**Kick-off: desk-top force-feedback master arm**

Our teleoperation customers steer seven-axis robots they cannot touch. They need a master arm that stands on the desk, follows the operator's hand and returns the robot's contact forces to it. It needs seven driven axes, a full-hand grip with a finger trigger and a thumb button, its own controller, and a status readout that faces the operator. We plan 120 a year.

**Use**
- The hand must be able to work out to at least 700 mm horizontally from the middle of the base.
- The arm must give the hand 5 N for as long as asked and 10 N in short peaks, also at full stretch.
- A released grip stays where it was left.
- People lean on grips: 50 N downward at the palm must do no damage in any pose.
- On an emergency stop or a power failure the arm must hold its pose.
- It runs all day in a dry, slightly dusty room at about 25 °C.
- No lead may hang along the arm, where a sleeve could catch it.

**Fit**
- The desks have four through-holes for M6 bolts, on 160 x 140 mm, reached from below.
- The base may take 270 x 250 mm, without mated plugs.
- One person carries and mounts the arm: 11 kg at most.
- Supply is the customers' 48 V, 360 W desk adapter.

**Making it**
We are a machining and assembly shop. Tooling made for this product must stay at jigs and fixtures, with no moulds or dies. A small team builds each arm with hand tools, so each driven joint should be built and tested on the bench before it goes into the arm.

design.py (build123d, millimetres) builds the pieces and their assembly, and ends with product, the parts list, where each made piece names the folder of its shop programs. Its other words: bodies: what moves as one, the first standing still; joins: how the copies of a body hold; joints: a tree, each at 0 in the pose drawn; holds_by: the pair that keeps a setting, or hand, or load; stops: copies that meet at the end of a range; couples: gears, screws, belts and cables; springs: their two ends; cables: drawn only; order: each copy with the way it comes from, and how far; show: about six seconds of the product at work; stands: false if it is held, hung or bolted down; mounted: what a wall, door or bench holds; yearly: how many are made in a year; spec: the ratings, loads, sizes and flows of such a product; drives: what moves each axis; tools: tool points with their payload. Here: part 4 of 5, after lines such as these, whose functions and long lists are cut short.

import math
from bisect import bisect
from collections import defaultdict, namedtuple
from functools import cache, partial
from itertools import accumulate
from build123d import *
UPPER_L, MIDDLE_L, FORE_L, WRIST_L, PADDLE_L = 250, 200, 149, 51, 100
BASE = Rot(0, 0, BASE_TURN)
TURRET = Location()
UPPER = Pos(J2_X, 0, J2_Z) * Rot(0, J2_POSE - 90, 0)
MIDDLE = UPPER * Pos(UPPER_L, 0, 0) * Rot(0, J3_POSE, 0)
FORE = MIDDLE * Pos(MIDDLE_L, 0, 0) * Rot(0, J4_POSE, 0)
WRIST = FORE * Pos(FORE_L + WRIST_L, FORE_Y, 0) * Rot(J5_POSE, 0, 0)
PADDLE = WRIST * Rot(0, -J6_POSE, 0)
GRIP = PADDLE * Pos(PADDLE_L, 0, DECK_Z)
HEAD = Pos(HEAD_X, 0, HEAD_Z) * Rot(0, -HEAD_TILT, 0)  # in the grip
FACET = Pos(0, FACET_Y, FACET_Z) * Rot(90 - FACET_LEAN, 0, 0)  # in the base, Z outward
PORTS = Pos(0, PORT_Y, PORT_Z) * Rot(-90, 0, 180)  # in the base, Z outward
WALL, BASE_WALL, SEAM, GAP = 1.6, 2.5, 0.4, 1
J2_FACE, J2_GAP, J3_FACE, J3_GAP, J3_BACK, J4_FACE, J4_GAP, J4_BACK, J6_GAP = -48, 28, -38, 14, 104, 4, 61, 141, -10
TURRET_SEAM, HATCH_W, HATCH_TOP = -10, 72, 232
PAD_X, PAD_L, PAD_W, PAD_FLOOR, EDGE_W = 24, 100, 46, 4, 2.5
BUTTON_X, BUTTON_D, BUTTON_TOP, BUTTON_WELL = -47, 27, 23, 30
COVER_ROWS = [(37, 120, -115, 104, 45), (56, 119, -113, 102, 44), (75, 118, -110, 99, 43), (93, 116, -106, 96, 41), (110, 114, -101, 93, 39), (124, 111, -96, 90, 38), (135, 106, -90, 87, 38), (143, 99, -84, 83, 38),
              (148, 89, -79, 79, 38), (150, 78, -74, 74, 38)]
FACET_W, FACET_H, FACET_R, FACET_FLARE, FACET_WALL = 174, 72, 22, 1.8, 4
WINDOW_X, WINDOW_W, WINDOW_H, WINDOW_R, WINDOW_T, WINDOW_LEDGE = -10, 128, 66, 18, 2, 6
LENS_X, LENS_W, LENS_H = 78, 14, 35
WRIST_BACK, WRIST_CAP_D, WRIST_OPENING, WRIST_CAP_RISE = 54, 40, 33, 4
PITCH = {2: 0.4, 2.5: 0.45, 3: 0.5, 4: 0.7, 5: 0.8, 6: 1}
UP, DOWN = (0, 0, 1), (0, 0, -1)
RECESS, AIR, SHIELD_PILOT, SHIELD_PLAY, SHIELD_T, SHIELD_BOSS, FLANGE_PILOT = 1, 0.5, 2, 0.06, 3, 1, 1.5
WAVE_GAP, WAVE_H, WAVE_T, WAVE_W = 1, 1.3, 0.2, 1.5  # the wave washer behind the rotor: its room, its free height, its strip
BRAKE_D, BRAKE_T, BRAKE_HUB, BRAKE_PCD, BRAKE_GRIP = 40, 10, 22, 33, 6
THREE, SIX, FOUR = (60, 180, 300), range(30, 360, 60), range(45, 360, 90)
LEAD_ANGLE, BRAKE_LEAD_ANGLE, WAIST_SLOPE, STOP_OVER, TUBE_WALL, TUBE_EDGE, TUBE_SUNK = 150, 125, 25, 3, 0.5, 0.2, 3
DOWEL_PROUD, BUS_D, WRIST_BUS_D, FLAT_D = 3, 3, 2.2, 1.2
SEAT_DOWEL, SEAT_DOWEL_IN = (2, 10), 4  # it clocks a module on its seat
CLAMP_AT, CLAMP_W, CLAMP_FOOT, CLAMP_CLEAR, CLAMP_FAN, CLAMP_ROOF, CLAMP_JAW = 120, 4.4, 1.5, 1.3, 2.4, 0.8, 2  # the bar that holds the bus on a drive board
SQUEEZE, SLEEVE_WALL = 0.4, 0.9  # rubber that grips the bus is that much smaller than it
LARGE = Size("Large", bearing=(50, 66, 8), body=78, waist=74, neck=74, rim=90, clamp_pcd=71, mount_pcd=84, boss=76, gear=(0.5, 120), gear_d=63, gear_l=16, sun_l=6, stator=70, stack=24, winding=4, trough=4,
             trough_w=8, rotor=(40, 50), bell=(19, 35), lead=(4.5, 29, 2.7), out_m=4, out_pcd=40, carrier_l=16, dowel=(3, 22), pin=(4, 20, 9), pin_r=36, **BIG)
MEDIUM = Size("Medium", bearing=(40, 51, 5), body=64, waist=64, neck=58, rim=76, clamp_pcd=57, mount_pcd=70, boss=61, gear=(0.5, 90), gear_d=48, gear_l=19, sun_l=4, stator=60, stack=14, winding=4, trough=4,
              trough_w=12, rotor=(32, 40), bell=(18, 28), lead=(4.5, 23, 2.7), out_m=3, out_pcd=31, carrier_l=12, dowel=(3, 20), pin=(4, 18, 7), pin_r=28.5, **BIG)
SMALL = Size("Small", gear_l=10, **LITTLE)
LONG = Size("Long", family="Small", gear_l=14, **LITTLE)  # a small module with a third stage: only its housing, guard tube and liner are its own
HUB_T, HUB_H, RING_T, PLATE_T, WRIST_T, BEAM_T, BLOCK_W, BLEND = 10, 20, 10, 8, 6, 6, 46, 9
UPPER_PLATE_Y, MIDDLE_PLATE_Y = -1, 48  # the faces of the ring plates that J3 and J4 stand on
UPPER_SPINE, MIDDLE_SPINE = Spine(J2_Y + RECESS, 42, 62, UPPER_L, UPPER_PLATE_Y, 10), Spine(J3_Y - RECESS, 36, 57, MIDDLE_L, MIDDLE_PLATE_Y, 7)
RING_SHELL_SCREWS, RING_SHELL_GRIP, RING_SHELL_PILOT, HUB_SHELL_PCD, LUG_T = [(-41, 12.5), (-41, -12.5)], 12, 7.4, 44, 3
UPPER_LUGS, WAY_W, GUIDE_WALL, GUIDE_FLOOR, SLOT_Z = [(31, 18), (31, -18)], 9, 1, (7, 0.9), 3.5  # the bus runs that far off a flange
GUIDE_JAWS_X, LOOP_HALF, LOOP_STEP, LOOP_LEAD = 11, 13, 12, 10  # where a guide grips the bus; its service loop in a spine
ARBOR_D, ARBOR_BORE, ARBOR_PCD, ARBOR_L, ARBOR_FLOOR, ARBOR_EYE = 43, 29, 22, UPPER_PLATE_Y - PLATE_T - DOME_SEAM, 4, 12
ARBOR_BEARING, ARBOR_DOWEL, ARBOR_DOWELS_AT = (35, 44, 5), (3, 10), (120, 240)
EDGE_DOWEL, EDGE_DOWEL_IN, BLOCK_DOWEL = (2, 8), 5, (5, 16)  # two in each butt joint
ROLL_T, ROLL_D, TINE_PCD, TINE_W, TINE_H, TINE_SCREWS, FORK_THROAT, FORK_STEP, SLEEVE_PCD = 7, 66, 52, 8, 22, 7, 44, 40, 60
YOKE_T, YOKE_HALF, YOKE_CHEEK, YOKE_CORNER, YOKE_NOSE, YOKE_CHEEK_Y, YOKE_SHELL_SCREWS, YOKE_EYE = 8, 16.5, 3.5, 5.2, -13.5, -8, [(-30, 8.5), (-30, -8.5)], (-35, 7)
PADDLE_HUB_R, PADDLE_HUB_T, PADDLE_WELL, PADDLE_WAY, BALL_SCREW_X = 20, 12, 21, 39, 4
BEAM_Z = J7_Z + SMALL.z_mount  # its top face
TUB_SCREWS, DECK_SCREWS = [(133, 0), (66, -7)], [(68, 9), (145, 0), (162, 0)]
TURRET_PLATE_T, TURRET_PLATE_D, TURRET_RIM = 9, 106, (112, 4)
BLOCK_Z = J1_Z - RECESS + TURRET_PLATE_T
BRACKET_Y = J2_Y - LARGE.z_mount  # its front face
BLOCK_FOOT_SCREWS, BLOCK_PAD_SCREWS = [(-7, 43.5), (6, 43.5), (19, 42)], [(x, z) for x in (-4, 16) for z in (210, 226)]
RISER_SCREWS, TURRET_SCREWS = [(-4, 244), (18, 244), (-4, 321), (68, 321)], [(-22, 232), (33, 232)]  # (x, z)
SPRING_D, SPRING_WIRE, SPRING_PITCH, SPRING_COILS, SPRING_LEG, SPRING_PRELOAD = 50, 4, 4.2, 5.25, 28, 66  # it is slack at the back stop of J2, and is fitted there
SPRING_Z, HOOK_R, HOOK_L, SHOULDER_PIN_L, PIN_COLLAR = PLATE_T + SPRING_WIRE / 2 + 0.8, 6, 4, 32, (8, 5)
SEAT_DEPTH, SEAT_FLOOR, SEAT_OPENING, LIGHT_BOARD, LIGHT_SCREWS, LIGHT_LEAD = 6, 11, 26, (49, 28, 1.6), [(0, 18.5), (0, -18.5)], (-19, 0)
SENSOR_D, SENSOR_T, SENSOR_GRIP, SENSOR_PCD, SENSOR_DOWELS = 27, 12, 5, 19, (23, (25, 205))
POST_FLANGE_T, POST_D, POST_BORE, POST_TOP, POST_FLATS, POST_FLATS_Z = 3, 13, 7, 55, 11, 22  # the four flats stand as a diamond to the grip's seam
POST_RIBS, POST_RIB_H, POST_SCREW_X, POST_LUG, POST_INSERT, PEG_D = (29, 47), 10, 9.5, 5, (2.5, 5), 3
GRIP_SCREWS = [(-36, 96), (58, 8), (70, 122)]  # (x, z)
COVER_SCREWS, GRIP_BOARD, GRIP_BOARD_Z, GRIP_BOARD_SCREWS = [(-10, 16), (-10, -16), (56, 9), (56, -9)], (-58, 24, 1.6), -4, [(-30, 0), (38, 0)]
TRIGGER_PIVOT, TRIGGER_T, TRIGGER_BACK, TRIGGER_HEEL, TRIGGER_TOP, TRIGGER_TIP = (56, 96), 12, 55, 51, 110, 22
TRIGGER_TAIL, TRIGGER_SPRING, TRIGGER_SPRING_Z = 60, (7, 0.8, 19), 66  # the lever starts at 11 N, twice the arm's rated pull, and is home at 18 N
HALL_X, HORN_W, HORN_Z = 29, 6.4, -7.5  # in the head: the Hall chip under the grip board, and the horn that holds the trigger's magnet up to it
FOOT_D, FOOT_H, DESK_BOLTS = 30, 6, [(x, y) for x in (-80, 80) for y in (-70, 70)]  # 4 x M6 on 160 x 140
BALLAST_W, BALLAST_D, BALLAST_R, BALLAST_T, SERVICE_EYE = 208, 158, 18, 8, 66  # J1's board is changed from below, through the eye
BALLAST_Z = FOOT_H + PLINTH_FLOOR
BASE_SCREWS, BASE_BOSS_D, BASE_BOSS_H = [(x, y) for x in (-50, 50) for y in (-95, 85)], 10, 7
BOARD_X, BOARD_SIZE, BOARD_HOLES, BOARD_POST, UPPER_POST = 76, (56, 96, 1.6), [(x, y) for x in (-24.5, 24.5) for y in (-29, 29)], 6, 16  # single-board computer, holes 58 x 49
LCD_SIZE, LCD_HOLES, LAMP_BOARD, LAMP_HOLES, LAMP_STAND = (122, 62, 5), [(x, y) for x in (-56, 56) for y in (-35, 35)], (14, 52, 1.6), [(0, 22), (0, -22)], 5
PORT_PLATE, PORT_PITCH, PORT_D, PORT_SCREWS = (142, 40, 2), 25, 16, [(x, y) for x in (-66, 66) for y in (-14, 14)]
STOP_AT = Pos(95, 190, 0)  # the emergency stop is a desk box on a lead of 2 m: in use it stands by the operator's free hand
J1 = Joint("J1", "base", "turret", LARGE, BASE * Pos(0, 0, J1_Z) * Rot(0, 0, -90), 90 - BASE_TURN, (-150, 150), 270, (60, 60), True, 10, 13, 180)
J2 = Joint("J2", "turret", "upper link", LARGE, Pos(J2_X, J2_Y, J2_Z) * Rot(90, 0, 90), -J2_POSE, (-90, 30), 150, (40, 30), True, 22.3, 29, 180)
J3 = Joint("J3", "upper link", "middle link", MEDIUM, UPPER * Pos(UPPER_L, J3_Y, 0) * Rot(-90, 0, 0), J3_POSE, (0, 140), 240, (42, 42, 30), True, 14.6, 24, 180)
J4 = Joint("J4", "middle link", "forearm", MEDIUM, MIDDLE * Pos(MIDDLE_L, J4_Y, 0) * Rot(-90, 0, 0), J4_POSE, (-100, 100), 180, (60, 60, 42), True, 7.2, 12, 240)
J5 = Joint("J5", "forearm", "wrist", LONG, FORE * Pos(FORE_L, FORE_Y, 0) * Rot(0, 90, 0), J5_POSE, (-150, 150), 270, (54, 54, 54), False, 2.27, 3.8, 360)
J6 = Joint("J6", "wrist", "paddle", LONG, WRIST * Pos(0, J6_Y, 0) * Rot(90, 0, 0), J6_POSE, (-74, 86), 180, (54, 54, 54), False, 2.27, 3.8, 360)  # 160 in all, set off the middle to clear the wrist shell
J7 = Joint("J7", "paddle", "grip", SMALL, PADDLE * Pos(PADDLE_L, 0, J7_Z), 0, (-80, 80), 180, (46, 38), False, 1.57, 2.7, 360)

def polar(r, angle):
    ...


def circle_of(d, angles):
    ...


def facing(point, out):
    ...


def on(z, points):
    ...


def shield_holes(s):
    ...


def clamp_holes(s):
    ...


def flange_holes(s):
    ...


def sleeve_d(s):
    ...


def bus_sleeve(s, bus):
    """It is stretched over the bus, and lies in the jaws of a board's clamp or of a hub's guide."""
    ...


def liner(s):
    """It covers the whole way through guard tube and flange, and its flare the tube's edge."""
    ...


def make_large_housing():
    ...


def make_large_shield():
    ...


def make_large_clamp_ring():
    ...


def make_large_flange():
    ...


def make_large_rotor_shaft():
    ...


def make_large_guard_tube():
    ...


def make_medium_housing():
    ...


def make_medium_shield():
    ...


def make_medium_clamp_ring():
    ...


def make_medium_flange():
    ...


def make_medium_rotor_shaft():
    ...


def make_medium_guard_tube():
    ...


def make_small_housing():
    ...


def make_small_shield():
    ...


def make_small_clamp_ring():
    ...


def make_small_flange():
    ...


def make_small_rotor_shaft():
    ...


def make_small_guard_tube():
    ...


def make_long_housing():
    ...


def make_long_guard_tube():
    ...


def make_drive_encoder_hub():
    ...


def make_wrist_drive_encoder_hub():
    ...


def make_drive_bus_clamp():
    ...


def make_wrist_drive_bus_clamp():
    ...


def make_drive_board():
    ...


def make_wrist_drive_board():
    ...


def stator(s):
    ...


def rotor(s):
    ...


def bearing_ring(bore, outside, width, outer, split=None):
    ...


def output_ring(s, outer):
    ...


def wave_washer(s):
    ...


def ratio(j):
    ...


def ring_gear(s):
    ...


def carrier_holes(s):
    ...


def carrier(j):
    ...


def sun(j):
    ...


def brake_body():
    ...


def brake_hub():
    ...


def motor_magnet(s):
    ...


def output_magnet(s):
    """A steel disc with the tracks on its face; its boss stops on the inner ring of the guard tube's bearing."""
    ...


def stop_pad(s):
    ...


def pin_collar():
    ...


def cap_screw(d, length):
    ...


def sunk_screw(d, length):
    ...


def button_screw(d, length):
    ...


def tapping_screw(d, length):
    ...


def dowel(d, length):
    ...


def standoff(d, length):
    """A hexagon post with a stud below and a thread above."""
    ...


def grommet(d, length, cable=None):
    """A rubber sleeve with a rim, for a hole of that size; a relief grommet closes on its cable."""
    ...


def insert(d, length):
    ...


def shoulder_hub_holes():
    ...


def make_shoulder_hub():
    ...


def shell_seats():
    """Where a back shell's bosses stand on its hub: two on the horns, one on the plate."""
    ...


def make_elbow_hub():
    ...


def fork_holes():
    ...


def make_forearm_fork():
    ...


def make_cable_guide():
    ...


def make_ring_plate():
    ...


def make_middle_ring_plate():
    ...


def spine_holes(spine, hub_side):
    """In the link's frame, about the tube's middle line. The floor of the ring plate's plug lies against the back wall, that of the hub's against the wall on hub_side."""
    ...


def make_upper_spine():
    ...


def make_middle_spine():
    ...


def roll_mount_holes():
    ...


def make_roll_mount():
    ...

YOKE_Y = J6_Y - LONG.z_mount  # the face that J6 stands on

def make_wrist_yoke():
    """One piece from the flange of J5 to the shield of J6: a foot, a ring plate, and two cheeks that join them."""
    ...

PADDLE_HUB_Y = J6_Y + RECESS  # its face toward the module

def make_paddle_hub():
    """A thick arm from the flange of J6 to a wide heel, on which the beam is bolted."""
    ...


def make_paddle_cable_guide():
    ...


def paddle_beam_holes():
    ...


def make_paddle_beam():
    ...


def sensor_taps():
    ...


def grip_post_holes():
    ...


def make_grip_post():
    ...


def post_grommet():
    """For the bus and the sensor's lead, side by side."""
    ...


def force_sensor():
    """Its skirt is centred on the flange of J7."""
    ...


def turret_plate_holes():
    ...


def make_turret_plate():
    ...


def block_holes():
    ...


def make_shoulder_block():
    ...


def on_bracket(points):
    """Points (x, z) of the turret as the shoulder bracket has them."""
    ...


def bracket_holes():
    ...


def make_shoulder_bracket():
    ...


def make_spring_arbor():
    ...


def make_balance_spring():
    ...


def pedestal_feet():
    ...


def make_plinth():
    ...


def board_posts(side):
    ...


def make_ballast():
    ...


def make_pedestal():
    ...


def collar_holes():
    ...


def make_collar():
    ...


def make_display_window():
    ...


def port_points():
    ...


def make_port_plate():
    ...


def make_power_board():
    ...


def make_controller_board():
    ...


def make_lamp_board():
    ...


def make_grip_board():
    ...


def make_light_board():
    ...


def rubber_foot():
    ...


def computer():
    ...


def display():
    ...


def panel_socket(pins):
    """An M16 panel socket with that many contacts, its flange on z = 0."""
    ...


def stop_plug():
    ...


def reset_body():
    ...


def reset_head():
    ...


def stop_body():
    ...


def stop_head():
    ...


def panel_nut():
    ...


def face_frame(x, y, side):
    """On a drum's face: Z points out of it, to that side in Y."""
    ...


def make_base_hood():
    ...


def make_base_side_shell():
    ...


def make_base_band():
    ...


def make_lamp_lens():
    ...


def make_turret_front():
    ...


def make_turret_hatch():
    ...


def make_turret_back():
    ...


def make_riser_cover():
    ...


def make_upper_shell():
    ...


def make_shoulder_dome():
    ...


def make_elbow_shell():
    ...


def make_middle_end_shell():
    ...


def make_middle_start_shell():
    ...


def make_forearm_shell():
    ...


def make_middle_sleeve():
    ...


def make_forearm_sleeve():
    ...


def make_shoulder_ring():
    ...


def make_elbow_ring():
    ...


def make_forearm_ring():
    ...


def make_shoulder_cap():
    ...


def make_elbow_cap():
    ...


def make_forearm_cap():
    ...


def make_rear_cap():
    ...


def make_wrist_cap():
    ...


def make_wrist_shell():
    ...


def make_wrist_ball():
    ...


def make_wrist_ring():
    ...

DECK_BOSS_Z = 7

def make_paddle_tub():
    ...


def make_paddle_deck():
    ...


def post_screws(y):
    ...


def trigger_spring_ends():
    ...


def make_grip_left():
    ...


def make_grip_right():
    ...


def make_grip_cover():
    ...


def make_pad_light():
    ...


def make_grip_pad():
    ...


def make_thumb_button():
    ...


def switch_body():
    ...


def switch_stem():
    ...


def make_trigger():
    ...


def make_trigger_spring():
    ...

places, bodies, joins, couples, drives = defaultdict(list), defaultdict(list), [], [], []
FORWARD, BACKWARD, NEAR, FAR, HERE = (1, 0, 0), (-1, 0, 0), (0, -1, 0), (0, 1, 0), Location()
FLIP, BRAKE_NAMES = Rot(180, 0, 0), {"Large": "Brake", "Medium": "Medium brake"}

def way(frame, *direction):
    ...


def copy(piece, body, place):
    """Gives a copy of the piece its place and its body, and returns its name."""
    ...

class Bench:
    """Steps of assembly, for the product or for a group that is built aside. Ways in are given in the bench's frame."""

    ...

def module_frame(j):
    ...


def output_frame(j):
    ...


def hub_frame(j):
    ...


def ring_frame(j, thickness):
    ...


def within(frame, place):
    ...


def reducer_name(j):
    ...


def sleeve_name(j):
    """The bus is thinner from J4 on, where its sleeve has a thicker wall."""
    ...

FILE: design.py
def module(j):
    """One joint module, built from its housing outward."""
    s, n, spin, turn, here = j.size, j.size.family, f"{j.name} rotor", Rot(0, 0, j.pose - j.clock), Location()
    bench = Bench(f"{j.name} module", j.on, module_frame(j))
    case = bench.put(f"{s.name} housing")
    motor = Pos(0, 0, (s is LONG) * (SMALL.gear_l - LONG.gear_l))

    def bearing(name, z, inner_body, come):
        return bench.step([copy(f"{name} {ring} ring", body, bench.frame * Pos(0, 0, z)) for ring, body in (("inner", inner_body), ("outer", j.on))], come)

    journal = "Bearing 6802" if s.brake_room else "Bearing 6701"
    front = bearing(journal, s.z_motor, spin, DOWN)
    windings = bench.put(f"{n} stator", motor, DOWN, glue=case)
    aside = Bench(f"{j.name} rotor", spin, bench.frame)
    shaft = aside.put(f"{n} rotor shaft", motor)
    magnets = aside.put(f"{n} rotor", motor, glue=shaft)
    bench.join(aside, DOWN)
    back = bearing(journal, s.z_wave + WAVE_GAP, spin, DOWN)  # its outer ring slides in the shield, against the wave washer
    aside = Bench(f"{j.name} shield", j.on, bench.frame)
    cover = aside.put(f"{n} shield", motor)
    aside.put(f"Wave washer {s.journal[1]}", Pos(0, 0, s.z_wave))
    bench.join(aside, DOWN)
    bench.screws("Countersunk screw M2x6", here, shield_holes(s)[1].points, DOWN)
    bench.put(f"Grommet {s.lead[0]}x{s.z_end - s.z_boss:g}", facing((*polar(s.lead[1], LEAD_ANGLE), s.z_boss), DOWN), DOWN, glue=cover)
    joins.extend([[front[0], shaft, "glue"], [back[0], shaft, "glue"], [front[1], case, "glue"]])

    gears = bench.step([copy(f"{reducer_name(j)} {part}", body, bench.frame * at) for part, body, at in (("ring gear", j.on, here), ("sun gear", spin, here), ("planet carrier", j.moves, turn))], UP)
    joins.extend([[gears[0], case, "glue"], [gears[1], shaft, "glue"]])
    bearing(f"{n} crossed roller", s.z_gear, j.moves, UP)
    pin = bench.put(f"Dowel {s.pin[0]}x{SHOULDER_PIN_L if j is J2 else s.pin[1]}", Pos(s.pin_r, 0, s.z_bearing - s.pin[2]), glue=case)
    bench.put(f"{n} clamp ring", glue=pin)
    bench.screws(f"Countersunk screw M{s.clamp_m}x{s.clamp_l}", here, clamp_holes(s)[0].points)
    bench.put(f"{n} stop pad", Pos(s.pin_r, 0, 0), press=pin)
    aside = Bench(f"{j.name} output", j.moves, output_frame(j))
    output = aside.put(f"{n} flange")
    tube = aside.put(f"{s.name} guard tube", come=DOWN, glue=output)
    aside.put("Dowel {}x{}".format(*s.dowel), Pos(*polar(s.out_pcd / 2, s.dowel_at), DOWEL_PROUD - s.dowel[1]), glue=output)
    bench.join(aside, UP)
    bench.screws(f"Cap screw M{s.carrier_m}x{s.carrier_l}", turn, on(-flange_holes(s)[1].head, circle_of(s.out_pcd, s.carrier_at)), body=j.moves)

    if j.brake:
        brake = bench.step([copy(part, body, bench.frame * Pos(0, 0, s.z_boss)) for part, body in ((f"{BRAKE_NAMES[n]} body", j.on), (f"{BRAKE_NAMES[n]} hub", spin))], DOWN)
        joins.append([brake[1], shaft, "glue"])
        bench.screws("Cap screw M2.5x10", here, on(s.z_boss - BRAKE_GRIP, circle_of(BRAKE_PCD, THREE)), DOWN)
    aside, tip = Bench(f"{j.name} encoder", spin, bench.frame), Pos(0, 0, s.z_tip)
    hub = aside.put(f"{s.kind} encoder hub", tip)
    aside.put(f"{s.kind} motor magnet ring", tip, DOWN, glue=hub)
    name = "Bearing 6700" if s.brake_room else "Bearing MR128"
    steady = aside.step([copy(f"{name} {ring} ring", body, bench.frame * tip) for ring, body in (("inner", j.moves), ("outer", spin))], DOWN)
    bench.join(aside, DOWN)
    joins.extend([[hub, shaft, "glue"], [steady[0], tube, "glue"], [steady[1], hub, "glue"]])
    bench.put(f"{s.kind} output magnet ring", tip, DOWN, body=j.moves, glue=tube)
    bench.put(f"{s.name} liner", come=DOWN, body=j.moves, press=output)
    posts, top = circle_of(s.post_pcd, THREE), s.z_board - s.board[2]
    bench.screws(f"Standoff M2x{s.post_l}", here, on(s.z_boss, posts), DOWN)
    bench.put(f"{s.kind} board", Pos(0, 0, s.z_board) * FLIP, DOWN)
    bench.screws("Cap screw M2x4", here, on(top, posts[:1]), DOWN)
    at = Pos(0, 0, top) * FLIP * Rot(0, 0, CLAMP_AT)
    aside = Bench(f"{j.name} clamp", j.on, bench.frame * at)  # the bus is plugged in, and its far end, still without a housing, dropped through the liner, before this
    aside.put(sleeve_name(j), facing((0, 0, sleeve_d(s) / 2), FORWARD), DOWN, clamp=aside.put(f"{s.kind} bus clamp"))
    bench.join(aside, DOWN)
    bench.screws("Cap screw M2x6", here, on(top - CLAMP_FOOT, posts[1:]), DOWN)
    couples.append({"follows": spin, "drive": j.name, "ratio": round(ratio(j), 2), "between": gears[1:], "unit": True})
    drives.append({"joint": j.name, "by": [windings, magnets], "rated": j.rated, "peak": j.peak, "speed": j.speed, "brake": j.brake})
    return bench


def dowels(bench, size, place, holes, depth, piece):
    """Dowels that stand that deep in those holes of a piece, bonded."""
    for name in bench.screws("Dowel {}x{}".format(*size), place, [Vector(p) - Vector(holes.out) * depth for p in holes.points], holes.out, body=next(body for body, names in bodies.items() if piece in names)):
        joins.append([name, piece, "glue"])


def mount(bench, j, seat):
    """Sets a module on its seat, over the dowel that clocks it, and bolts it there."""
    s, at = j.size, within(bench.frame, module_frame(j))
    dowels(bench, SEAT_DOWEL, at, shield_holes(s)[3]._replace(out=UP), SEAT_DOWEL_IN, seat)
    bench.join(module(j), tuple(way(at, *UP)))
    bench.screws(f"Cap screw M{s.mount_m}x{s.mount_l}", at, on(s.z_end + s.rim_t, circle_of(s.mount_pcd, s.mounts)), body=j.on)

def attach(group, j, grip, length, guide=None):
    """Sets a link on the flange of the joint before it, over the module's length of bus, and bolts it there. The bus is then drawn through the link, and its sleeve pressed into the guide."""
    arm.join(group, tuple(way(j.seat, *UP)))
    arm.screws(f"Cap screw M{j.size.out_m}x{length}", output_frame(j), on(grip, circle_of(j.size.out_pcd, j.size.ring)), body=j.moves)
    if guide:
        at = output_frame(j) * facing((GUIDE_JAWS_X - j.size.sleeve[0], 0, SLOT_Z), FORWARD)
        arm.put(sleeve_name(j), within(arm.frame, at), tuple(way(j.seat, *UP)), 60, body=j.moves, clamp=guide)


def light(name, body, face, shell):
    out = tuple(way(face, *UP))
    arm.put("Light board", face * Pos(0, 0, -SEAT_DEPTH), out, body=body)
    arm.screws("Button screw M2.5x10" if name == "Shoulder" else "Tapping screw 2.2x6.5", face, on(LIGHT_BOARD[2] - SEAT_DEPTH, LIGHT_SCREWS), body=body)
    arm.put(f"{name} ring", face, out, body=body)
    arm.put(f"{name} cap", face * Rot(0, 0, 60), out, body=body, snap=shell)


def hub_on(bench, j, hub, guide):
    """A link's hub, and the guide in its keyhole."""
    at = within(bench.frame, hub_frame(j))
    hub = bench.put(hub, at)
    return hub, bench.put(guide, at, tuple(way(at, *DOWN)), glue=hub)


def spine_in(bench, name, hub, spine, hub_side, ring_plate, next_joint):
    """The tube and the ring plate of a long link, threaded over a draw cord for the bus, bonded and bolted."""
    at = Pos(0, spine.y, 0)
    tube = bench.put(name, at, FORWARD, glue=hub)
    ring = bench.put(ring_plate, within(bench.frame, ring_frame(next_joint, RING_T)), FORWARD, glue=tube)
    for holes in spine_holes(spine, hub_side):
        bench.screws("Button screw M4x8", at, holes.points, holes.out)
    return ring


# ---------------------------------------------------------------- base
arm = Bench("arm", "base", BASE)
plinth = arm.put("Plinth")
for foot in arm.step([copy("Foot", "base", BASE * Pos(x, y, 0)) for x, y in DESK_BOLTS], DOWN):
    joins.append([foot, plinth, "glue"])
arm.put("Ballast", Pos(0, 0, BALLAST_Z))
pedestal = arm.put("Pedestal")
arm.screws("Button screw M4x20", HERE, on(FOOT_H, pedestal_feet()), DOWN)
BOARD_Z = BALLAST_Z + BALLAST_T + BOARD_POST
COMPUTER_Z = BOARD_Z + BOARD_SIZE[2] + UPPER_POST
arm.screws(f"Standoff M2.5x{BOARD_POST}", HERE, on(BALLAST_Z + BALLAST_T, board_posts(-1) + board_posts(1)))
arm.put("Power board", Pos(-BOARD_X, 0, BOARD_Z))
arm.screws("Cap screw M2.5x6", HERE, on(BOARD_Z + BOARD_SIZE[2], board_posts(-1)))
arm.put("Controller board", Pos(BOARD_X, 0, BOARD_Z))
arm.screws(f"Standoff M2.5x{UPPER_POST}", HERE, on(BOARD_Z + BOARD_SIZE[2], board_posts(1)))
arm.put("Computer", Pos(BOARD_X, 0, COMPUTER_Z))
arm.screws("Cap screw M2.5x6", HERE, on(COMPUTER_Z + 1.6, board_posts(1)))
mount(arm, J1, pedestal)
arm.put("Base band", travel=170)

cover = Bench("base cover", "base", BASE)
hood = cover.put("Base hood")
FACET_AT = BASE * FACET
outward, inward = tuple(way(FACET, *UP)), tuple(way(FACET, *DOWN))
LCD_Z, LAMP_Z = -FACET_WALL - LCD_SIZE[2] - 1.6, -FACET_WALL - LAMP_STAND - LAMP_BOARD[2]
cover.put("Display window", FACET * Pos(WINDOW_X, 0, -WINDOW_T), outward, glue=hood)
cover.put("Display", FACET * Pos(WINDOW_X, 0, LCD_Z), FAR, 220)
cover.screws("Tapping screw 2.2x6.5", FACET * Pos(WINDOW_X, 0, LCD_Z), on(0, LCD_HOLES), DOWN)
cover.put("Lamp lens", FACET * Pos(LENS_X, 0, 0), inward, 220, glue=hood)
cover.put("Lamp board", FACET * Pos(LENS_X, 0, LAMP_Z), inward, 220)
cover.screws("Tapping screw 2.2x6.5", FACET * Pos(LENS_X, 0, LAMP_Z), on(0, LAMP_HOLES), DOWN)
cover.put("Collar")
cover.screws("Cap screw M3x8", Pos(0, 0, -BASE_WALL), collar_holes()[0].points, DOWN)
rear = Bench("base rear", "base", BASE)
side = rear.put("Base side shell")
for bench, shell, front in ((cover, hood, True), (rear, side, False)):
    for name in bench.screws("Insert M4x6", HERE, on(COVER_ROWS[0][0], [(x, y) for x, y in BASE_SCREWS if (y < 0) == front]), DOWN):
        joins.append([name, shell, "press"])  # melted in with a hot tip
ports = Bench("port plate", "base", BASE * PORTS)
ports.put("Port plate")
PORT_AT = dict(zip(("USB socket", "Ethernet socket", "Reset button body", "Stop socket", "Power socket"), (Pos(x, y, PORT_PLATE[2]) for x, y in port_points())))
ports.step([copy(name, "base", ports.frame * at) for name, at in PORT_AT.items()] + [copy("Reset button head", "reset button", ports.frame * PORT_AT["Reset button body"])], UP)
ports.screws("Panel nut", HERE, on(0, [p for p in port_points() if p[0]]), DOWN)
ports.screws("Reset button nut", HERE, [(0, 0, 0)], DOWN)
rear.join(ports, FAR)
rear.screws("Tapping screw 2.9x9.5", PORTS, on(PORT_PLATE[2], PORT_SCREWS))
arm.join(cover, UP)
arm.join(rear, [(0, 56, 4), (0, 22, 12), (0, 170, 8)])  # it comes off alone, to reach the boards
arm.screws("Button screw M4x35", HERE, on(FOOT_H, BASE_SCREWS), DOWN)
arm.put("Stop plug", PORTS * PORT_AT["Stop socket"], FAR)
stop = arm.step([copy("Stop button body", "base", BASE * STOP_AT), copy("Stop button head", "stop button", BASE * STOP_AT)], UP)

# ---------------------------------------------------------------- turret
arm.frame, arm.body = TURRET, "turret"
turret = Bench("turret frame", "turret", TURRET)
disc = turret.put("Turret plate", hub_frame(J1))
dowels(turret, BLOCK_DOWEL, hub_frame(J1), turret_plate_holes()[-2], BLOCK_DOWEL[1] / 2, disc)
block = turret.put("Shoulder block")
dowels(turret, BLOCK_DOWEL, HERE, block_holes()[-1], BLOCK_DOWEL[1] / 2, block)
turret.screws("Cap screw M4x12", hub_frame(J1), on(turret_plate_holes()[-1].head, BLOCK_FOOT_SCREWS), DOWN)
attach(turret, J1, TURRET_PLATE_T - RECESS, 20)
arm.put("Turret relief grommet", Pos(0, 0, BLOCK_Z), press=disc)
arm.put("Turret back", come=FAR, travel=140)
front = arm.put("Turret front", come=NEAR)
arm.screws("Tapping screw 2.9x13", HERE, [(x, TURRET_SEAM + 4, z) for x, z in TURRET_SCREWS], FAR)
arm.put("Turret hatch", come=FORWARD, glue=front)
shoulder = Bench("shoulder", "turret", TURRET)
mount(shoulder, J2, shoulder.put("Shoulder bracket", ring_frame(J2, RING_T)))
arm.join(shoulder, FAR)
arm.screws("Cap screw M4x20", ring_frame(J2, RING_T), on(bracket_holes()[-1].head, on_bracket(BLOCK_PAD_SCREWS)), DOWN)

# ---------------------------------------------------------------- upper link
link = Bench("upper link", "upper link", UPPER)
hub, guide = hub_on(link, J2, "Shoulder hub", "Cable guide")
ring = spine_in(link, "Upper spine", hub, UPPER_SPINE, -1, "Ring plate", J3)
link.put("Upper shell", come=BACKWARD, travel=260)
link.screws("Cap screw M3x8", HERE, [(x, UPPER_PLATE_Y - HUB_H - LUG_T, z) for x, z in UPPER_LUGS], NEAR)
elbow_shell = link.put("Elbow shell", come=FORWARD)
link.screws("Tapping screw 2.9x19", HERE, [(UPPER_L + x, UPPER_PLATE_Y - RING_T - UPPER_SPINE.front + RING_SHELL_GRIP, z) for x, z in RING_SHELL_SCREWS], FAR)
mount(link, J3, ring)
attach(link, J2, PLATE_T - RECESS - shoulder_hub_holes()[0].head, 12, guide)
arm.body = "upper link"
dowels(arm, ARBOR_DOWEL, hub_frame(J2), shoulder_hub_holes()[-1], ARBOR_DOWEL[1] - ARBOR_FLOOR, hub)
link = Bench("spring arbor", "upper link", hub_frame(J2) * Pos(0, 0, PLATE_T))
arbor = link.put("Spring arbor")
coil_bearing = link.step([copy(f"Bearing 6707 {ring} ring", "upper link", link.frame * Pos(0, 0, AIR)) for ring in ("inner", "outer")], DOWN)
joins.append([coil_bearing[0], arbor, "glue"])
link.put("Light relief grommet", Pos(0, 0, ARBOR_FLOOR), press=arbor)
arm.join(link, NEAR)
arm.screws("Cap screw M3x10", hub_frame(J2), on(PLATE_T + ARBOR_FLOOR, circle_of(ARBOR_PCD, THREE)))
arm.put("Balance spring", hub_frame(J2), NEAR)
collar_at = module_frame(J2) * Pos(LARGE.pin_r, 0, SPRING_Z + SPRING_WIRE / 2 + AIR - RECESS)
arm.put("Pin collar", collar_at, [tuple(way(collar_at, *v)) for v in ((0, 0, 6), (-2, 0, 0), (0, 0, 60))], body="turret", glue=f"Dowel {LARGE.pin[0]}x{SHOULDER_PIN_L}-1")

# ---------------------------------------------------------------- middle link
link = Bench("middle link", "middle link", MIDDLE)
hub, guide = hub_on(link, J3, "Elbow hub", "Cable guide")
ring = spine_in(link, "Middle spine", hub, MIDDLE_SPINE, 1, "Middle ring plate", J4)
end_shell = link.put("Middle end shell", come=[(0, -6, -3.5), (120, 0, 0)])
link.screws("Tapping screw 2.9x19", HERE, [(MIDDLE_L + x, MIDDLE_PLATE_Y - RING_T - MIDDLE_SPINE.front + RING_SHELL_GRIP, z) for x, z in RING_SHELL_SCREWS], FAR)
link.put("Middle sleeve", come=BACKWARD, travel=200)
start_shell = link.put("Middle start shell", come=BACKWARD)
link.screws("Cap screw M3x8", within(MIDDLE, hub_frame(J3)), [(x, y, z + LUG_T) for x, y, z in shell_seats()])
mount(link, J4, ring)
attach(link, J3, HUB_T - RECESS, 16, guide)

# ---------------------------------------------------------------- forearm
link = Bench("forearm", "forearm", FORE)
fork, guide = hub_on(link, J4, "Forearm fork", "Cable guide")
dowels(link, EDGE_DOWEL, within(FORE, hub_frame(J4)), fork_holes()[-1], EDGE_DOWEL_IN, fork)
at = within(FORE, ring_frame(J5, ROLL_T))
ring = link.put("Roll mount", at, FORWARD)
link.screws("Countersunk screw M4x16", at, roll_mount_holes()[1].points)
fore_shell = link.put("Forearm shell", come=BACKWARD)
link.screws("Cap screw M3x8", within(FORE, hub_frame(J4)), [(x, y, z + LUG_T) for x, y, z in shell_seats()])
mount(link, J5, ring)
attach(link, J4, HUB_T - RECESS, 16, guide)
arm.frame, arm.body = FORE, "forearm"
arm.put("Forearm sleeve", come=FORWARD)  # J5 is plugged before this, between the fork's tines
arm.screws("Cap screw M2.5x8", at * Pos(0, 0, LUG_T), roll_mount_holes()[2].points)
arm.frame = TURRET

# ---------------------------------------------------------------- wrist and paddle
link = Bench("wrist yoke", "wrist", WRIST)
yoke = link.put("Wrist yoke", within(WRIST, ring_frame(J6, YOKE_T)))
attach(link, J5, WRIST_T - RECESS, 10)
arm.frame, arm.body = WRIST, "wrist"
arm.put("Wrist relief grommet", within(WRIST, hub_frame(J5)) * Pos(0, 0, WRIST_T), FORWARD, press=yoke)
arm.put(f"Grommet {YOKE_EYE[1]}x{WRIST_T}", facing((YOKE_EYE[0], YOKE_Y, 0), NEAR), NEAR, press=yoke)
wrist_shell = arm.put("Wrist shell", come=[(0, 10, 0), (6, 0, 0), (0, 5, 0), (3, 0, 0), (0, 4, 0), (100, 0, 0)])
arm.screws("Tapping screw 2.2x13", HERE, [(x, YOKE_Y, z) for x, z in YOKE_SHELL_SCREWS], NEAR)
mount(arm, J6, yoke)
arm.put("Wrist cap", face_frame(0, WRIST_BACK, 1), FAR, snap=wrist_shell)  # J6 is plugged before this

link = Bench("paddle", "paddle", PADDLE)
at = within(PADDLE, ring_frame(J7, BEAM_T))
beam = link.put("Paddle beam", at)
dowels(link, EDGE_DOWEL, at, paddle_beam_holes()[-2], EDGE_DOWEL[1] - EDGE_DOWEL_IN, beam)
_, guide = hub_on(link, J6, "Paddle hub", "Paddle cable guide")
link.screws("Countersunk screw M3x12", at, paddle_beam_holes()[-1].points, DOWN)
mount(link, J7, beam)
arm.frame, arm.body = TURRET, "paddle"
attach(link, J6, WRIST_T - RECESS, 10, guide)
arm.frame = PADDLE
arm.put("Paddle tub", come=DOWN)  # J7 is plugged before this
arm.screws("Tapping screw 2.2x13", HERE, on(BEAM_Z, TUB_SCREWS))
arm.put("Paddle deck")
arm.screws("Tapping screw 2.2x9.5", HERE, on(DECK_BOSS_Z + 2.5, DECK_SCREWS))
link = Bench("wrist ball", "paddle", PADDLE)
link.put("Wrist ring", come=FORWARD, glue=link.put("Wrist ball"))
arm.join(link, NEAR)
arm.screws("Cap screw M2.5x10", HERE, [(BALL_SCREW_X, PADDLE_HUB_Y - PADDLE_HUB_T / 2, -PADDLE_HUB_R - 5.5)], DOWN)

# ---------------------------------------------------------------- grip
arm.frame, arm.body = GRIP, "grip"
sensor = arm.put("Force sensor", Pos(0, 0, GAP))
arm.screws("Cap screw M2.5x10", HERE, on(GAP + SENSOR_GRIP, circle_of(SMALL.out_pcd, FOUR)))
dowels(arm, EDGE_DOWEL, HERE, grip_post_holes()[1]._replace(out=UP), EDGE_DOWEL_IN, sensor)
post = arm.put("Grip post")
arm.screws("Cap screw M2.5x8", HERE, on(GAP + SENSOR_T + POST_FLANGE_T, sensor_taps()))
arm.put("Post relief grommet", Pos(0, 0, POST_TOP), press=post)
link = Bench("grip half", "grip", GRIP)
left = link.put("Grip left")
for name in link.screws("Insert M{}x{}".format(*POST_INSERT), HERE, post_screws(0), FAR):
    joins.append([name, left, "press"])  # melted in with a hot tip
arm.join(link, NEAR)
arm.put("Dowel 3x20", facing((TRIGGER_PIVOT[0], -10, TRIGGER_PIVOT[1]), FAR), FAR, glue=left)
link = Bench("trigger", "trigger", GRIP)
lever = link.put("Trigger")
link.put("Trigger magnet", HEAD * Pos(HALL_X, 0, HORN_Z - 2), tuple(way(HEAD, *UP)), glue=lever)
link.put("Trigger spring", facing((trigger_spring_ends()[0], 0, TRIGGER_SPRING_Z), FORWARD), FORWARD)
arm.join(link, FAR)
arm.put("Grip right", come=FAR)
arm.screws("Cap screw M2.5x10", HERE, post_screws(POST_LUG), FAR)
arm.screws("Tapping screw 2.2x9.5", HERE, [(x, LUG_T, z) for x, z in GRIP_SCREWS], FAR)
arm.frame = GRIP * HEAD
link = Bench("grip cover", "grip", arm.frame)
grip_cover = link.put("Grip cover")
board = link.put("Grip board", Pos(0, 0, GRIP_BOARD_Z), DOWN)
link.screws("Tapping screw 2.2x6.5", HERE, on(GRIP_BOARD_Z, GRIP_BOARD_SCREWS), DOWN)
at = link.frame * Pos(BUTTON_X, 0, GRIP_BOARD_Z + GRIP_BOARD[2])
switch = link.step([copy("Thumb switch body", "grip", at), copy("Thumb switch stem", "thumb button", at)], UP)
joins.append([switch[0], board, "solder"])
arm.join(link, UP)
arm.screws("Tapping screw 2.2x9.5", HERE, on(PAD_FLOOR, COVER_SCREWS))
arm.put("Pad light", glue=grip_cover)
arm.put("Grip pad", glue=grip_cover)  # on double-sided tape, so that it lifts off the cover's screws
arm.put("Thumb button", Pos(BUTTON_X, 0, 0), body="thumb button", glue=switch[1])

# ---------------------------------------------------------------- lights and caps
arm.frame = TURRET
LIGHT_AT = {"Shoulder": UPPER * face_frame(0, J2_FACE, -1) * Rot(0, 0, 180), "Elbow": UPPER * face_frame(UPPER_L, J3_FACE, -1) * Rot(0, 0, -J3.clock),
            "Forearm": MIDDLE * face_frame(MIDDLE_L, J4_FACE, -1) * Rot(0, 0, -J4.clock)}
dome = arm.put("Shoulder dome", UPPER, NEAR, body="upper link")
for name, body, shell in (("Shoulder", "upper link", dome), ("Elbow", "upper link", elbow_shell), ("Forearm", "middle link", end_shell)):
    light(name, body, LIGHT_AT[name], shell)
arm.put("Riser cover", come=FAR, body="turret")  # J2 and the shoulder's light are plugged before this
arm.screws("Cap screw M3x8", HERE, [(x, BRACKET_Y + RING_T + LUG_T, z) for x, z in RISER_SCREWS], FAR, body="turret")
arm.put("Rear cap", MIDDLE * face_frame(0, J3_BACK, 1), FAR, body="middle link", snap=start_shell)
arm.put("Rear cap", FORE * face_frame(0, J4_BACK, 1), FAR, body="forearm", snap=fore_shell)


def copies(piece, shape):
    return [place * shape for place in places[piece]]


if __name__ == "__main__":
    assembly = Compound(children=[
        *copies("Plinth", make_plinth()),  # Plinth
        *copies("Foot", rubber_foot()),  # Foot
        *copies("Base band", make_base_band()),  # Base band
        *copies("Base hood", make_base_hood()),  # Base hood
        *copies("Display window", make_display_window()),  # Display window
        *copies("Display", display()),  # Display
        *copies("Lamp lens", make_lamp_lens()),  # Lamp lens
        *copies("Collar", make_collar()),  # Collar
        *copies("Base side shell", make_base_side_shell()),  # Base side shell
        *copies("Turret plate", make_turret_plate()),  # Turret plate
        *copies("Turret back", make_turret_back()),  # Turret back
        *copies("Turret front", make_turret_front()),  # Turret front
        *copies("Turret hatch", make_turret_hatch()),  # Turret hatch
        *copies("Riser cover", make_riser_cover()),  # Riser cover
        *copies("Upper shell", make_upper_shell()),  # Upper shell
        *copies("Elbow shell", make_elbow_shell()),  # Elbow shell
        *copies("Middle end shell", make_middle_end_shell()),  # Middle end shell
        *copies("Middle sleeve", make_middle_sleeve()),  # Middle sleeve
        *copies("Middle start shell", make_middle_start_shell()),  # Middle start shell
        *copies("Forearm shell", make_forearm_shell()),  # Forearm shell
        *copies("Forearm sleeve", make_forearm_sleeve()),  # Forearm sleeve
        *copies("Wrist shell", make_wrist_shell()),  # Wrist shell
        *copies("Paddle tub", make_paddle_tub()),  # Paddle tub
        *copies("Paddle deck", make_paddle_deck()),  # Paddle deck
        *copies("Wrist ball", make_wrist_ball()),  # Wrist ball
        *copies("Wrist ring", make_wrist_ring()),  # Wrist ring
        *copies("Grip left", make_grip_left()),  # Grip left
        *copies("Trigger", make_trigger()),  # Trigger
        *copies("Grip right", make_grip_right()),  # Grip right
        *copies("Grip cover", make_grip_cover()),  # Grip cover
        *copies("Pad light", make_pad_light()),  # Pad light
        *copies("Grip pad", make_grip_pad()),  # Grip pad
        *copies("Thumb button", make_thumb_button()),  # Thumb button
        *copies("Shoulder dome", make_shoulder_dome()),  # Shoulder dome
        *copies("Shoulder ring", make_shoulder_ring()),  # Shoulder ring
        *copies("Shoulder cap", make_shoulder_cap()),  # Shoulder cap
        *copies("Elbow ring", make_elbow_ring()),  # Elbow ring
        *copies("Elbow cap", make_elbow_cap()),  # Elbow cap
        *copies("Forearm ring", make_forearm_ring()),  # Forearm ring
        *copies("Forearm cap", make_forearm_cap()),  # Forearm cap
        *copies("Ballast", make_ballast()),  # Ballast
        *copies("Pedestal", make_pedestal()),  # Pedestal
        *copies("Power board", make_power_board()),  # Power board
        *copies("Controller board", make_controller_board()),  # Controller board
        *copies("Computer", computer()),  # Computer
        *copies("Large housing", make_large_housing()),  # Large housing
        *copies("Bearing 6802 inner ring", bearing_ring(*LARGE.journal, False)),  # Bearing 6802 inner ring
        *copies("Bearing 6802 outer ring", bearing_ring(*LARGE.journal, True)),  # Bearing 6802 outer ring
        *copies("Large stator", stator(LARGE)),  # Large stator
        *copies("Large rotor shaft", make_large_rotor_shaft()),  # Large rotor shaft
        *copies("Large rotor", rotor(LARGE)),  # Large rotor
        *copies("Large shield", make_large_shield()),  # Large shield
        *copies("Wave washer 24", wave_washer(LARGE)),  # Wave washer 24
        *copies("Large 9-to-1 ring gear", ring_gear(LARGE)),  # Large 9-to-1 ring gear
        *copies("Large 9-to-1 sun gear", sun(J1)),  # Large 9-to-1 sun gear
        *copies("Large 9-to-1 planet carrier", carrier(J1)),  # Large 9-to-1 planet carrier
        *copies("Large crossed roller inner ring", output_ring(LARGE, False)),  # Large crossed roller inner ring
        *copies("Large crossed roller outer ring", output_ring(LARGE, True)),  # Large crossed roller outer ring
        *copies("Large clamp ring", make_large_clamp_ring()),  # Large clamp ring
        *copies("Large stop pad", stop_pad(LARGE)),  # Large stop pad
        *copies("Large flange", make_large_flange()),  # Large flange
        *copies("Large guard tube", make_large_guard_tube()),  # Large guard tube
        *copies("Drive encoder hub", make_drive_encoder_hub()),  # Drive encoder hub
        *copies("Bearing 6700 inner ring", bearing_ring(*LARGE.tip, False)),  # Bearing 6700 inner ring
        *copies("Bearing 6700 outer ring", bearing_ring(*LARGE.tip, True)),  # Bearing 6700 outer ring
        *copies("Drive motor magnet ring", motor_magnet(LARGE)),  # Drive motor magnet ring
        *copies("Drive output magnet ring", output_magnet(LARGE)),  # Drive output magnet ring
        *copies("Drive board", make_drive_board()),  # Drive board
        *copies("Drive bus clamp", make_drive_bus_clamp()),  # Drive bus clamp
        *copies("Drive bus sleeve", bus_sleeve(LARGE, BUS_D)),  # Drive bus sleeve
        *copies("Large liner", liner(LARGE)),  # Large liner
        *copies("Lamp board", make_lamp_board()),  # Lamp board
        *copies("Port plate", make_port_plate()),  # Port plate
        *copies("USB socket", panel_socket(4)),  # USB socket
        *copies("Ethernet socket", panel_socket(8)),  # Ethernet socket
        *copies("Reset button body", reset_body()),  # Reset button body
        *copies("Stop socket", panel_socket(5)),  # Stop socket
        *copies("Power socket", panel_socket(3)),  # Power socket
        *copies("Reset button head", reset_head()),  # Reset button head
        *copies("Panel nut", panel_nut()),  # Panel nut
        *copies("Reset button nut", panel_nut()),  # Reset button nut
        *copies("Stop plug", stop_plug()),  # Stop plug
        *copies("Stop button body", stop_body()),  # Stop button body
        *copies("Stop button head", stop_head()),  # Stop button head
        *copies("Turret relief grommet", grommet(12, 8, BUS_D - SQUEEZE)),  # Turret relief grommet
        *copies("Shoulder block", make_shoulder_block()),  # Shoulder block
        *copies("Shoulder bracket", make_shoulder_bracket()),  # Shoulder bracket

        *copies("Large 20-to-1 ring gear", ring_gear(LARGE)),  # Large 20-to-1 ring gear
        *copies("Large 20-to-1 sun gear", sun(J2)),  # Large 20-to-1 sun gear
        *copies("Large 20-to-1 planet carrier", carrier(J2)),  # Large 20-to-1 planet carrier
        *copies("Brake body", brake_body()),  # Brake body
        *copies("Brake hub", brake_hub()),  # Brake hub
        *copies("Shoulder hub", make_shoulder_hub()),  # Shoulder hub
        *copies("Cable guide", make_cable_guide()),  # Cable guide
        *copies("Upper spine", make_upper_spine()),  # Upper spine
        *copies("Ring plate", make_ring_plate()),  # Ring plate
        *copies("Medium housing", make_medium_housing()),  # Medium housing
        *copies("Medium stator", stator(MEDIUM)),  # Medium stator
        *copies("Medium rotor shaft", make_medium_rotor_shaft()),  # Medium rotor shaft
        *copies("Medium rotor", rotor(MEDIUM)),  # Medium rotor
        *copies("Medium shield", make_medium_shield()),  # Medium shield
        *copies("Medium 40-to-1 ring gear", ring_gear(MEDIUM)),  # Medium 40-to-1 ring gear
        *copies("Medium 40-to-1 sun gear", sun(J3)),  # Medium 40-to-1 sun gear
        *copies("Medium 40-to-1 planet carrier", carrier(J3)),  # Medium 40-to-1 planet carrier
        *copies("Medium crossed roller inner ring", output_ring(MEDIUM, False)),  # Medium crossed roller inner ring
        *copies("Medium crossed roller outer ring", output_ring(MEDIUM, True)),  # Medium crossed roller outer ring
        *copies("Medium clamp ring", make_medium_clamp_ring()),  # Medium clamp ring
        *copies("Medium stop pad", stop_pad(MEDIUM)),  # Medium stop pad
        *copies("Medium flange", make_medium_flange()),  # Medium flange
        *copies("Medium guard tube", make_medium_guard_tube()),  # Medium guard tube
        *copies("Medium liner", liner(MEDIUM)),  # Medium liner
        *copies("Medium brake body", brake_body()),  # Medium brake body
        *copies("Medium brake hub", brake_hub()),  # Medium brake hub
        *copies("Spring arbor", make_spring_arbor()),  # Spring arbor
        *copies("Bearing 6707 inner ring", bearing_ring(*ARBOR_BEARING, False)),  # Bearing 6707 inner ring
        *copies("Bearing 6707 outer ring", bearing_ring(*ARBOR_BEARING, True)),  # Bearing 6707 outer ring
        *copies("Light relief grommet", grommet(ARBOR_EYE, ARBOR_FLOOR - AIR, FLAT_D)),  # Light relief grommet
        *copies("Balance spring", make_balance_spring()),  # Balance spring
        *copies("Pin collar", pin_collar()),  # Pin collar
        *copies("Elbow hub", make_elbow_hub()),  # Elbow hub
        *copies("Middle spine", make_middle_spine()),  # Middle spine
        *copies("Middle ring plate", make_middle_ring_plate()),  # Middle ring plate
        *copies("Medium 20-to-1 ring gear", ring_gear(MEDIUM)),  # Medium 20-to-1 ring gear
        *copies("Medium 20-to-1 sun gear", sun(J4)),  # Medium 20-to-1 sun gear
        *copies("Medium 20-to-1 planet carrier", carrier(J4)),  # Medium 20-to-1 planet carrier
        *copies("Forearm bus sleeve", bus_sleeve(MEDIUM, WRIST_BUS_D)),  # Forearm bus sleeve
        *copies("Forearm fork", make_forearm_fork()),  # Forearm fork
        *copies("Roll mount", make_roll_mount()),  # Roll mount
        *copies("Small housing", make_small_housing()),  # Small housing
        *copies("Bearing 6701 inner ring", bearing_ring(*SMALL.journal, False)),  # Bearing 6701 inner ring
        *copies("Bearing 6701 outer ring", bearing_ring(*SMALL.journal, True)),  # Bearing 6701 outer ring
        *copies("Small stator", stator(SMALL)),  # Small stator
        *copies("Small rotor shaft", make_small_rotor_shaft()),  # Small rotor shaft
        *copies("Small rotor", rotor(SMALL)),  # Small rotor
        *copies("Small shield", make_small_shield()),  # Small shield
        *copies("Wave washer 18", wave_washer(SMALL)),  # Wave washer 18
        *copies("Small 10-to-1 ring gear", ring_gear(SMALL)),  # Small 10-to-1 ring gear
        *copies("Small 10-to-1 sun gear", sun(J7)),  # Small 10-to-1 sun gear
        *copies("Small 10-to-1 planet carrier", carrier(J7)),  # Small 10-to-1 planet carrier
        *copies("Small crossed roller inner ring", output_ring(SMALL, False)),  # Small crossed roller inner ring
        *copies("Small crossed roller outer ring", output_ring(SMALL, True)),  # Small crossed roller outer ring
        *copies("Small clamp ring", make_small_clamp_ring()),  # Small clamp ring
        *copies("Small stop pad", stop_pad(SMALL)),  # Small stop pad
        *copies("Small flange", make_small_flange()),  # Small flange
        *copies("Small guard tube", make_small_guard_tube()),  # Small guard tube
        *copies("Wrist drive encoder hub", make_wrist_drive_encoder_hub()),  # Wrist drive encoder hub
        *copies("Bearing MR128 inner ring", bearing_ring(*SMALL.tip, False)),  # Bearing MR128 inner ring
        *copies("Bearing MR128 outer ring", bearing_ring(*SMALL.tip, True)),  # Bearing MR128 outer ring
        *copies("Wrist drive motor magnet ring", motor_magnet(SMALL)),  # Wrist drive motor magnet ring
        *copies("Wrist drive output magnet ring", output_magnet(SMALL)),  # Wrist drive output magnet ring
        *copies("Wrist drive board", make_wrist_drive_board()),  # Wrist drive board
        *copies("Wrist drive bus clamp", make_wrist_drive_bus_clamp()),  # Wrist drive bus clamp
        *copies("Wrist drive bus sleeve", bus_sleeve(SMALL, WRIST_BUS_D)),  # Wrist drive bus sleeve
        *copies("Small liner", liner(SMALL)),  # Small liner
        *copies("Long housing", make_long_housing()),  # Long housing
        *copies("Long guard tube", make_long_guard_tube()),  # Long guard tube
        *copies("Long liner", liner(LONG)),  # Long liner
        *copies("Small 19-to-1 ring gear", ring_gear(LONG)),  # Small 19-to-1 ring gear
        *copies("Small 19-to-1 sun gear", sun(J5)),  # Small 19-to-1 sun gear
        *copies("Small 19-to-1 planet carrier", carrier(J5)),  # Small 19-to-1 planet carrier
        *copies("Wrist relief grommet", grommet(SMALL.guard, 5, WRIST_BUS_D - SQUEEZE)),  # Wrist relief grommet
        *copies("Wrist yoke", make_wrist_yoke()),  # Wrist yoke
        *copies("Paddle beam", make_paddle_beam()),  # Paddle beam
        *copies("Paddle hub", make_paddle_hub()),  # Paddle hub
        *copies("Paddle cable guide", make_paddle_cable_guide()),  # Paddle cable guide
        *copies("Force sensor", force_sensor()),  # Force sensor
        *copies("Grip post", make_grip_post()),  # Grip post
        *copies("Post relief grommet", post_grommet()),  # Post relief grommet
        *copies("Trigger magnet", dowel(4, 2)),  # Trigger magnet
        *copies("Trigger spring", make_trigger_spring()),  # Trigger spring
        *copies("Grip board", make_grip_board()),  # Grip board
        *copies("Thumb switch body", switch_body()),  # Thumb switch body
        *copies("Thumb switch stem", switch_stem()),  # Thumb switch stem
        *copies("Light board", make_light_board()),  # Light board
        *copies("Rear cap", make_rear_cap()),  # Rear cap
        *copies("Wrist cap", make_wrist_cap()),  # Wrist cap
        *copies("Button screw M2.5x10", button_screw(2.5, 10)),  # Button screw M2.5x10
        *copies("Button screw M4x20", button_screw(4, 20)),  # Button screw M4x20
        *copies("Button screw M4x35", button_screw(4, 35)),  # Button screw M4x35
        *copies("Button screw M4x8", button_screw(4, 8)),  # Button screw M4x8
        *copies("Cap screw M2.5x10", cap_screw(2.5, 10)),  # Cap screw M2.5x10
        *copies("Cap screw M2.5x12", cap_screw(2.5, 12)),  # Cap screw M2.5x12
        *copies("Cap screw M2.5x6", cap_screw(2.5, 6)),  # Cap screw M2.5x6
        *copies("Cap screw M2.5x8", cap_screw(2.5, 8)),  # Cap screw M2.5x8
        *copies("Cap screw M2x4", cap_screw(2, 4)),  # Cap screw M2x4
        *copies("Cap screw M2x6", cap_screw(2, 6)),  # Cap screw M2x6
        *copies("Cap screw M3x10", cap_screw(3, 10)),  # Cap screw M3x10
        *copies("Cap screw M3x12", cap_screw(3, 12)),  # Cap screw M3x12
        *copies("Cap screw M3x16", cap_screw(3, 16)),  # Cap screw M3x16
        *copies("Cap screw M3x8", cap_screw(3, 8)),  # Cap screw M3x8
        *copies("Cap screw M4x12", cap_screw(4, 12)),  # Cap screw M4x12
        *copies("Cap screw M4x20", cap_screw(4, 20)),  # Cap screw M4x20
        *copies("Countersunk screw M2.5x8", sunk_screw(2.5, 8)),  # Countersunk screw M2.5x8
        *copies("Countersunk screw M2x6", sunk_screw(2, 6)),  # Countersunk screw M2x6
        *copies("Countersunk screw M3x12", sunk_screw(3, 12)),  # Countersunk screw M3x12
        *copies("Countersunk screw M4x16", sunk_screw(4, 16)),  # Countersunk screw M4x16
        *copies("Dowel 2x8", dowel(2, 8)),  # Dowel 2x8
        *copies("Dowel 2x10", dowel(2, 10)),  # Dowel 2x10
        *copies("Dowel 2x18", dowel(2, 18)),  # Dowel 2x18
        *copies("Dowel 3x10", dowel(3, 10)),  # Dowel 3x10
        *copies("Dowel 3x12", dowel(3, 12)),  # Dowel 3x12
        *copies("Dowel 3x20", dowel(3, 20)),  # Dowel 3x20
        *copies("Dowel 3x22", dowel(3, 22)),  # Dowel 3x22
        *copies("Dowel 4x18", dowel(4, 18)),  # Dowel 4x18
        *copies("Dowel 4x20", dowel(4, 20)),  # Dowel 4x20
        *copies("Dowel 4x32", dowel(4, 32)),  # Dowel 4x32
        *copies("Dowel 5x16", dowel(5, 16)),  # Dowel 5x16
        *copies("Grommet 3.5x4", grommet(3.5, 4, SMALL.lead[2])),  # Grommet 3.5x4
        *copies("Grommet 4.5x4", grommet(4.5, 4, LARGE.lead[2])),  # Grommet 4.5x4
        *copies("Grommet 7x6", grommet(7, 6, WRIST_BUS_D - SQUEEZE)),  # Grommet 7x6
        *copies("Insert M4x6", insert(4, 6)),  # Insert M4x6
        *copies("Insert M2.5x5", insert(*POST_INSERT)),  # Insert M2.5x5
        *copies("Standoff M2.5x16", standoff(2.5, 16)),  # Standoff M2.5x16
        *copies("Standoff M2.5x6", standoff(2.5, 6)),  # Standoff M2.5x6
        *copies("Standoff M2x18", standoff(2, 18)),  # Standoff M2x18
        *copies("Standoff M2x8", standoff(2, 8)),  # Standoff M2x8
        *copies("Tapping screw 2.2x13", tapping_screw(2.2, 13)),  # Tapping screw 2.2x13
        *copies("Tapping screw 2.2x6.5", tapping_screw(2.2, 6.5)),  # Tapping screw 2.2x6.5
        *copies("Tapping screw 2.2x9.5", tapping_screw(2.2, 9.5)),  # Tapping screw 2.2x9.5
        *copies("Tapping screw 2.9x13", tapping_screw(2.9, 13)),  # Tapping screw 2.9x13
        *copies("Tapping screw 2.9x19", tapping_screw(2.9, 19)),  # Tapping screw 2.9x19
        *copies("Tapping screw 2.9x9.5", tapping_screw(2.9, 9.5)),  # Tapping screw 2.9x9.5
    ])

WHITE, BLACK, AMBER, ALUMINIUM = "#efeeec paint", "#363a40 paint", "#ffc04a plastic", "aluminium 6061-T6"
MADE = {
    ("PA12", WHITE): ["Base band", "Base hood", "Base side shell", "Turret front", "Turret hatch", "Turret back", "Riser cover", "Upper shell", "Shoulder dome", "Elbow shell", "Middle start shell", "Middle sleeve",
                      "Middle end shell", "Forearm shell", "Forearm sleeve", "Wrist shell", "Wrist cap", "Wrist ball", "Paddle tub", "Paddle deck"],
    ("PA12", "#dededf paint"): ["Shoulder cap", "Elbow cap", "Forearm cap", "Rear cap"],
    ("PA12", BLACK): ["Grip left", "Grip right", "Grip cover", "Thumb button", "Wrist ring"],
    ("PA12", "#4b505a paint"): ["Grip pad"],
    ("PA12", "#17181b paint"): ["Trigger"],
    ("PA12", "white plastic"): ["Cable guide", "Paddle cable guide", "Drive bus clamp", "Wrist drive bus clamp"],
    ("resin", AMBER): ["Shoulder ring", "Elbow ring", "Forearm ring", "Pad light", "Lamp lens"],
    ("acrylic", "#161e2e plastic"): ["Display window"],
    (ALUMINIUM, "#66696e anodised aluminium"): ["Plinth", "Port plate"],
    (ALUMINIUM, "#1c1d20 anodised aluminium"): ["Turret plate"],
    (ALUMINIUM, "#a9abb0 anodised aluminium"): ["Collar"],
    (ALUMINIUM, "aluminium"): ["Ballast", "Pedestal", "Shoulder block", "Shoulder bracket", "Shoulder hub", "Elbow hub", "Ring plate", "Middle ring plate", "Forearm fork", "Roll mount", "Wrist yoke", "Paddle hub", "Paddle beam", "Grip post",
                               "Spring arbor", "Upper spine", "Middle spine", "Drive encoder hub", "Wrist drive encoder hub", "Long housing",
                               *(f"{s.name} {part}" for s in (LARGE, MEDIUM, SMALL) for part in ("housing", "shield", "clamp ring", "flange"))],
    ("aluminium 7075-T6", "aluminium"): [f"{s.name} rotor shaft" for s in (LARGE, MEDIUM, SMALL)],
    ("stainless steel 304", "stainless steel"): [f"{s.name} guard tube" for s in (LARGE, MEDIUM, SMALL, LONG)],
    ("spring steel", "blackened steel"): ["Balance spring"],
    ("spring steel", "steel"): ["Trigger spring"],
    ("FR4", "green plastic"): ["Drive board", "Wrist drive board", "Power board", "Controller board", "Light board", "Lamp board", "Grip board"],
}


def unit(name, material, finish, grams, threads=()):
    return {"bought": name, "material": material, "finish": finish, "grams": grams, **({"threads": list(threads)} if threads else {})}


def thread(d, start, end, male=False, pitch=None):
    return {"male": male, "d": d, "pitch": pitch or PITCH[d], "from": list(start), "to": list(end)}


def tapped(points, d, depth):
    return [thread(d, p, (p[0], p[1], p[2] - depth)) for p in points]


pieces = {name: {"folder": name.lower().replace(" ", "_"), "material": material, "finish": finish} for (material, finish), names in MADE.items() for name in names}
for name in places:
    kind, _, size = name.rpartition(" ")
    if standard := {"Cap screw": "ISO4762", "Countersunk screw": "ISO10642", "Button screw": "ISO7380", "Tapping screw": "TAPPING", "Insert": "INSERT"}.get(kind):
        pieces[name] = {"bought": f"{standard} {size}"}
    if kind == "Dowel":
        d, length = (float(v) for v in size.split("x"))
        pieces[name] = unit(f"hardened dowel pin ISO 8734 {size}", "bearing steel 100Cr6", "steel", round(0.0062 * d * d * length, 1))
    if kind == "Grommet":
        pieces[name] = unit(f"slit rubber cable grommet {size}", "rubber", "black rubber", 0.1)
    if kind == "Standoff":
        d, length = (float(v) for v in size[1:].split("x"))
        pieces[name] = unit(f"hexagon standoff {size}, male and female", "brass", "brass", round(0.02 * d * d * length, 1), [thread(d, (0, 0, 0), (0, 0, -1.75 * d), True), *tapped([(0, 0, length)], d, min(2.4 * d, length - 0.8))])
for s, motor, grams in ((LARGE, "70 x 24 with thermistor, 48 V, 1.24 N m rated, 4 peak, 0.55 N m/A", (260, 130)), (MEDIUM, "60 x 14 with thermistor, 48 V, 0.46 N m rated, 1.4 peak, 0.3 N m/A", (128, 48)),
                        (SMALL, "40 x 12 with thermistor, 48 V, 0.175 N m rated, 0.5 peak, 0.3 N m/A", (55, 23))):
    pieces[f"{s.name} stator"] = unit(f"frameless brushless motor {motor}", "steel", "copper", grams[0])
    pieces[f"{s.name} rotor"] = unit(f"frameless brushless motor {motor}", "steel", "steel", grams[1])
    pieces[f"{s.name} stop pad"] = unit(f"polyurethane sleeve {s.pin[0] - 0.2:g} x {s.pin[0] + 2 * s.pad:g}, 95 Shore A", "TPU", "amber plastic", 0.2)
    pieces[f"Wave washer {s.journal[1]}"] = {**unit(f"wave spring washer for a bearing of {s.journal[1]}, 15 N", "spring steel", "steel", round(s.journal[1] / 150, 2)), "flexible": True}
for j, grams in ((J1, (50, 22, 110)), (J2, (50, 8, 125)), (J3, (40, 7, 86)), (J4, (40, 16, 78)), (J5, (12.5, 2.3, 24)), (J7, (9, 1.3, 16))):
    s = j.size
    name = f"hollow planetary reducer set {s.gear_d} x {s.gear_l}, {ratio(j):.3g}:1, module {s.gear[0]}, ring {s.gear[1]}, suns {', '.join(map(str, j.suns))}"
    pieces[f"{reducer_name(j)} ring gear"] = unit(name, "steel", "blackened steel", grams[0])
    pieces[f"{reducer_name(j)} sun gear"] = unit(name, "steel", "steel", grams[1])
    pieces[f"{reducer_name(j)} planet carrier"] = unit(name, "steel", "steel", grams[2], tapped(carrier_holes(s).points, s.carrier_m, carrier_holes(s).depth))
for name, bought, grams in (("Large crossed roller", "crossed roller bearing RA5008, 50 x 66 x 8", 80), ("Medium crossed roller", "crossed roller bearing CRBT405A, 40 x 51 x 5", 28),
                            ("Small crossed roller", "crossed roller bearing RAU2005, 20 x 31 x 5, preloaded", 15), ("Bearing 6707", "ball bearing 6707-ZZ, 35 x 44 x 5", 15),
                            ("Bearing 6701", "ball bearing 6701-ZZ, 12 x 18 x 4", 3), ("Bearing 6700", "ball bearing 6700-ZZ, 10 x 15 x 4", 1.8), ("Bearing MR128", "ball bearing MR128-ZZ, 8 x 12 x 3.5", 1)):
    pieces.update({f"{name} {ring} ring": unit(bought, "steel", "steel", grams / 2) for ring in ("inner", "outer")})
